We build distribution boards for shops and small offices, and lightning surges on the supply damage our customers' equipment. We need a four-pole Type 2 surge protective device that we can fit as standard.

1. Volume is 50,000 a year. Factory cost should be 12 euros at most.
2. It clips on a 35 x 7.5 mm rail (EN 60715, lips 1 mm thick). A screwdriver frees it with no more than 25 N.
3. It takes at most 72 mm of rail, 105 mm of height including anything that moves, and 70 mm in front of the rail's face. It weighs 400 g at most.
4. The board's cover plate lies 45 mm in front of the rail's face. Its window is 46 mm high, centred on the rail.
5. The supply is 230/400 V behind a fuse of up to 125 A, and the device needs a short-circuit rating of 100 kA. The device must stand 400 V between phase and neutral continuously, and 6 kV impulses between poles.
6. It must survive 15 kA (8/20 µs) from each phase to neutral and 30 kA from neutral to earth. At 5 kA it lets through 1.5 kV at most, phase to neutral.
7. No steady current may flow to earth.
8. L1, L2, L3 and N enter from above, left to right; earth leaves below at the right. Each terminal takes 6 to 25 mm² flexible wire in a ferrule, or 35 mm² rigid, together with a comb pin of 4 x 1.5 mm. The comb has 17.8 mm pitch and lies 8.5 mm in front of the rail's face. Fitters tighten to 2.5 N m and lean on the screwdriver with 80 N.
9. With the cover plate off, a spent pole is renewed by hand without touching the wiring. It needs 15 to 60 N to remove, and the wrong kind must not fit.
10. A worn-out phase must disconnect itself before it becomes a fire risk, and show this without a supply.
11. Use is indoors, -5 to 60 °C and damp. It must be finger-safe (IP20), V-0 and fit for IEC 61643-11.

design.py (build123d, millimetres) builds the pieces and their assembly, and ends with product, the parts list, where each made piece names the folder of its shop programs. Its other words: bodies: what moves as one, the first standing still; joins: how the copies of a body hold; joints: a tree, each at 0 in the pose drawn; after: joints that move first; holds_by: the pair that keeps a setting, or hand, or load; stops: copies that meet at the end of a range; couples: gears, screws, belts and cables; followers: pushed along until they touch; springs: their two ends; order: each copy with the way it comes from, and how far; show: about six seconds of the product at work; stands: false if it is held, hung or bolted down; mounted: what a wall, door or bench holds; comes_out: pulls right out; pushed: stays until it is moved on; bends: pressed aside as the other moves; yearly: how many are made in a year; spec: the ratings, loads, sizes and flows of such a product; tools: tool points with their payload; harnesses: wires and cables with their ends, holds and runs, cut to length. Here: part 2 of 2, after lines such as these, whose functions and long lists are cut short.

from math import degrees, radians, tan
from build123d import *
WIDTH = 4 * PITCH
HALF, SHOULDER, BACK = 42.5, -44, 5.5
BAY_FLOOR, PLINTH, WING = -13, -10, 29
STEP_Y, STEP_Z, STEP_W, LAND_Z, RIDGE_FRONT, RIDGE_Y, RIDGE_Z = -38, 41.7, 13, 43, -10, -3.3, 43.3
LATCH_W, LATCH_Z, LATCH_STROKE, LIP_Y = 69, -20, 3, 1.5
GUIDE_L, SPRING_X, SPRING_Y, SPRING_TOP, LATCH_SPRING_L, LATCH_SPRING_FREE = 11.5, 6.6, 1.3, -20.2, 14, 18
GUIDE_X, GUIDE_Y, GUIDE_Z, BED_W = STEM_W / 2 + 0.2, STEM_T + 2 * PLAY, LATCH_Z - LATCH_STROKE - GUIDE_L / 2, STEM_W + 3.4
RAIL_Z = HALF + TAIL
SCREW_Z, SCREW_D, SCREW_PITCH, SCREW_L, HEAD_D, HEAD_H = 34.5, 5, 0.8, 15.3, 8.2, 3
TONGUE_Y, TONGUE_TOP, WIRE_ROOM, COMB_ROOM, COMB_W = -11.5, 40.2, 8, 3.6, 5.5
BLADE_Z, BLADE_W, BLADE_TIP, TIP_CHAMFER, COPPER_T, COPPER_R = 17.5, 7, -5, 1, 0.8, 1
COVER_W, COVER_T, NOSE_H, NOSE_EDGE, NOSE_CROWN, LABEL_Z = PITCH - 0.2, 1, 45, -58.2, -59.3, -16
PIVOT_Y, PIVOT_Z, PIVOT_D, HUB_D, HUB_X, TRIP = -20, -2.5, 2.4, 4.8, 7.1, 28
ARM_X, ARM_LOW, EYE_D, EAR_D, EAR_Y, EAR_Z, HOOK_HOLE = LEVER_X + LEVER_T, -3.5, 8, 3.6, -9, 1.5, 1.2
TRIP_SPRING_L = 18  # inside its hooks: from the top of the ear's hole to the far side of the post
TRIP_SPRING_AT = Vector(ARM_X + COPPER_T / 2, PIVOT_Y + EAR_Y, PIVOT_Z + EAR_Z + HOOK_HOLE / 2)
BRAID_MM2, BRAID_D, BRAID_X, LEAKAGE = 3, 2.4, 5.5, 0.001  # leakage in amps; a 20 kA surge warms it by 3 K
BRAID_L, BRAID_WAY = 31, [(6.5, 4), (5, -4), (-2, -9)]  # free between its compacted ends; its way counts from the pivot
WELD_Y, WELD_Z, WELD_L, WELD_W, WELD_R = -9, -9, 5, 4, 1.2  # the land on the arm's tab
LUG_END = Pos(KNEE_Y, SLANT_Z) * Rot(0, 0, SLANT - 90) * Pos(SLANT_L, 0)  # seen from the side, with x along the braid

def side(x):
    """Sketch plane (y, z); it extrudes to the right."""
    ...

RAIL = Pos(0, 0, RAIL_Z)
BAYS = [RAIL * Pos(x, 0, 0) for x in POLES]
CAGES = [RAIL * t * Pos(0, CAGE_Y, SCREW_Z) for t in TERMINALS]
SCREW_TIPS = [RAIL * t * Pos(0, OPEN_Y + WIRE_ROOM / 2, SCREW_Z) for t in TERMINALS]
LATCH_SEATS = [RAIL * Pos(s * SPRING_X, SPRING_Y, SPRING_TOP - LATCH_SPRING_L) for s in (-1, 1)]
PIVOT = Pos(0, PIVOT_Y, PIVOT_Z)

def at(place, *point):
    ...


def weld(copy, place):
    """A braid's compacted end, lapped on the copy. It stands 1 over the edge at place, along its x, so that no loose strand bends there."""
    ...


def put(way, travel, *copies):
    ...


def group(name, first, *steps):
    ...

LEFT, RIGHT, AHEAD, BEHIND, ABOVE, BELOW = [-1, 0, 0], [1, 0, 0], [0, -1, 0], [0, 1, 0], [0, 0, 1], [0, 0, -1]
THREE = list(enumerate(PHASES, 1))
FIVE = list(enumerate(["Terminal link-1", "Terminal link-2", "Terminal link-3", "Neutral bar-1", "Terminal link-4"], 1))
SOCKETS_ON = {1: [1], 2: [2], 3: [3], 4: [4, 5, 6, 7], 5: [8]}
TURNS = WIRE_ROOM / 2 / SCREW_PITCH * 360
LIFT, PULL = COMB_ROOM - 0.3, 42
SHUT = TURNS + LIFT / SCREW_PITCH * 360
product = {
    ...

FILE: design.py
    "joins": [
        ["Rail latch-1", "Back plate-1", "snap"],
        *[[f"Spring socket-{k}", link, "weld"] for i, link in FIVE for k in SOCKETS_ON[i]],  # laser welds
        # electrodes and straps take a solder that melts at 220 C, so that only the thermal joint lets go
        *[[f"{a}-{i}", f"{b}-{i}", how] for i, _ in THREE for a, b, how in (
            ("Blade electrode", "Varistor", "solder"), ("Pad electrode", "Varistor", "solder"), ("Thermal joint", "Pad electrode", "solder"),
            ("Flag lever", "Disconnect arm", "stake"), ("Phase carrier", "Pad electrode", "stake"),
            ("Window pane", "Phase cover", "glue"), ("Phase cover", "Phase carrier", "snap"))],
        ["Tube strap-1", "Gas tube-1", "solder"], ["Tube strap-2", "Gas tube-1", "solder"],
        ["Neutral cover-1", "Neutral carrier-1", "snap"],
    ],
    "joints": [
        {"name": "latch", "type": "slide", "on": "base", "moves": "latch", "at": at(RAIL, 0, 1, GUIDE_Z), "axis": BELOW, "range": [0, LATCH_STROKE]},
        *[{"name": f"lift {i}", "type": "slide", "on": "base", "moves": f"cage {i}", "at": at(CAGES[i - 1]), "axis": AHEAD, "range": [0, LIFT]} for i, _ in FIVE],
        *[{"name": f"screw {i}", "type": "screw", "on": f"cage {i}", "moves": f"screw {i}", "at": at(CAGES[i - 1]), "axis": BEHIND,
           "pitch": SCREW_PITCH, "range": [-TURNS, SHUT]} for i, _ in FIVE],
        *[{"name": f"press {i}", "type": "slide", "on": f"cage {i}", "moves": f"plate {i}", "at": at(SCREW_TIPS[i - 1]), "axis": BEHIND,
           "range": [-WIRE_ROOM / 2, WIRE_ROOM / 2 + LIFT]} for i, _ in FIVE],
        *[{"name": f"pull {i}", "type": "slide", "on": "base", "moves": f"cartridge {i}", "at": at(bay, 0, BAY_FLOOR, 0), "axis": AHEAD, "range": [0, PULL],
           "comes_out": True, "holds_by": [f"Spring socket-{i}", f"Plug blade-{i}" if i < 4 else "Tube strap-1"]} for i, bay in enumerate(BAYS, 1)],
        *[{"name": f"trip {i}", "type": "hinge", "on": f"cartridge {i}", "moves": f"arm {i}", "at": at(bay * PIVOT, ARM_X, 0, 0), "axis": LEFT,
           "range": [0, TRIP], "holds_by": "load"} for i, bay in THREE],
    ],
    "stops": [
        {"joint": "latch", "at": 0, "between": ["Rail latch-1", "Back plate-1"]},
        {"joint": "latch", "at": LATCH_STROKE, "between": ["Rail latch-1", "Back plate-1"]},
        *[stop for i, link in FIVE for stop in (
            {"joint": f"lift {i}", "at": 0, "between": [f"Terminal cage-{i}", "Back plate-1"]},
            {"joint": f"lift {i}", "at": LIFT, "between": [f"Terminal cage-{i}", link]},
            {"joint": f"press {i}", "at": -WIRE_ROOM / 2, "between": [f"Pressure plate-{i}", f"Terminal cage-{i}"]},
            {"joint": f"press {i}", "at": WIRE_ROOM / 2 + LIFT, "between": [f"Terminal cage-{i}", link]},
            {"joint": f"screw {i}", "at": -TURNS, "between": [f"Terminal screw-{i}", "Base-1"]},
            {"joint": f"screw {i}", "at": SHUT, "between": [f"Terminal cage-{i}", link]})],
        *[{"joint": f"pull {i}", "at": 0, "between": [f"Phase cover-{i}" if i < 4 else "Neutral cover-1", "Base-1"]} for i in range(1, 5)],
        *[{"joint": f"trip {i}", "at": end, "between": [f"Flag lever-{i}", f"Phase carrier-{i}"]} for i, _ in THREE for end in (0, TRIP)],
    ],
    "couples": [{"follows": f"press {i}", "drive": f"screw {i}", "ratio": SCREW_PITCH / 360, "between": [f"Pressure plate-{i}", f"Terminal screw-{i}"]} for i, _ in FIVE],
    # once the pressure plate bears, further turns draw the cage forward
    "followers": [{"joint": f"lift {i}", "between": [f"Pressure plate-{i}", link], "pushed": True} for i, link in FIVE],
    "bends": [
        *[[f"Spring socket-{i}", f"Plug blade-{i}"] for i, _ in THREE], ["Spring socket-4", "Tube strap-1"],
        *[[f"Spring socket-{i + 4}", f"Blade electrode-{i}"] for i, _ in THREE], ["Spring socket-8", "Tube strap-2"],
    ],
    "springs": [
        *[{"copy": f"Latch spring-{i}", "from": ["base", at(seat)], "to": ["latch", at(seat, 0, 0, LATCH_SPRING_L)]} for i, seat in enumerate(LATCH_SEATS, 1)],
        *[{"copy": f"Trip spring-{i}", "from": [f"arm {i}", at(bay, TRIP_SPRING_AT)],
           "to": [f"cartridge {i}", at(bay, TRIP_SPRING_AT + (0, 0, TRIP_SPRING_L))]} for i, bay in THREE],
    ],
    # L1, L2, L3, N and earth come on the installer's wires, and go on through stamped links and plugs; the braids are the only wires inside.
    # They have 0.05 strands and are resistance-welded before any plastic goes on; no clip or sleeve may brake the trip
    "harnesses": [{
        "name": f"Braid L{i}", "after": f"Plug blade-{i}",
        "ends": {"blade": weld(f"Plug blade-{i}", bay * side(BRAID_X).location * LUG_END * Pos(0, (COPPER_T + BRAID_D) / 2)),
                 "arm": weld(f"Disconnect arm-{i}", bay * PIVOT * side(ARM_X + COPPER_T + BRAID_D / 2).location * Pos(WELD_Y, WELD_Z))},
        "runs": [["blade", BRAID_L, *[at(bay * PIVOT, BRAID_X, *point) for point in BRAID_WAY], "arm"]],
        "wires": [[f"L{i}", "blade.1", "arm.1", f"{BRAID_MM2} mm2 flex bare braid, copper brown", LEAKAGE]]} for i, bay in THREE],
    "order": [
        *[step for i, link in FIVE for step in (
            group(f"clamp {i}", f"Terminal cage-{i}", put(ABOVE, 12, f"Pressure plate-{i}"), put(AHEAD, 20, f"Terminal screw-{i}")),
            group(f"terminal {i}", link, put(AHEAD, 20, *[f"Spring socket-{k}" for k in SOCKETS_ON[i]]), put(ABOVE if i < 5 else BELOW, 15, f"@clamp {i}")))],
        group("back", "Back plate-1", put(BEHIND, 10, "Latch spring-1", "Latch spring-2"), {"put": ["Rail latch-1"], "path": [[0, 0, 20], [0, 12, 0]]}),
        *[step for i, _ in THREE for step in (
            group(f"varistor {i}", f"Varistor-{i}", put(RIGHT, 10, f"Pad electrode-{i}"), put(LEFT, 15, f"Blade electrode-{i}"), put(RIGHT, 10, f"Thermal joint-{i}")),
            group(f"lead {i}", f"Disconnect arm-{i}", put(RIGHT, 15, f"Plug blade-{i}")),  # in the welding jig, where the braid joins them
            group(f"disconnector {i}", f"Flag lever-{i}", put(RIGHT, 10, f"@lead {i}")),
            group(f"cover {i}", f"Phase cover-{i}", put(BEHIND, 55, f"Window pane-{i}")),
            group(f"phase {i}", f"Phase carrier-{i}", put(LEFT, 20, f"@varistor {i}"),
                  put(RIGHT, 15, f"@disconnector {i}"), put(RIGHT, 10, f"Trip spring-{i}"), put(AHEAD, 55, f"@cover {i}")))],
        group("tube", "Gas tube-1", put(ABOVE, 10, "Tube strap-1"), put(BELOW, 10, "Tube strap-2")),
        group("neutral", "Neutral carrier-1", put(LEFT, 20, "@tube"), put(AHEAD, 55, "Neutral cover-1")),
        {"put": ["Base-1"]},
        *[put(BEHIND, 50, f"@terminal {i}") for i, _ in FIVE],
        put(BEHIND, 25, "@back"),
        put(BEHIND, 15, *[f"Plate screw-{i}" for i in range(1, 5)]),
        *[put(AHEAD, PULL, f"@phase {i}") for i, _ in THREE],
        put(AHEAD, PULL, "@neutral"),
    ],
    "show": [
        {"move": {"latch": LATCH_STROKE}, "seconds": 0.5},
        {"move": {"latch": 0}, "seconds": 0.3},
        {"move": {"screw 5": 360}, "seconds": 1.2},
        {"move": {"trip 2": TRIP}, "seconds": 1},
        {"move": {"pull 2": PULL}, "seconds": 2},
    ],
    "stands": False,
    "mounted": ["Base-1", "Back plate-1"],
    "spec": {
        "mates": [["Base-1", "DIN foot"], ["Base-1", "comb terminal"]],
        "swap": {"pull": AHEAD, "grip": "Phase cover-1", "live": False, "tools": False},
        # wired across the supply, it carries only leakage and surges (8/20 us: 5 kA nominal, 20 kA at most); 100 kA behind a 125 A fuse
        "volts": 440, "hz": 50, "amps": LEAKAGE, "surge_ka": 20, "ka": 100, "bil_kv": 6, "watts_lost": 0.3, "ip": 20, "grams": 340,
        "size": [WIDTH, BACK - NOSE_CROWN, RAIL_Z + RIDGE_Z],
        "loads": [{"joint": "screw 1", "newton_metres": 2.5}, {"joint": "latch", "newtons": 100}, {"on": "Phase cover-1", "newtons": 60, "way": AHEAD}],
    },
}
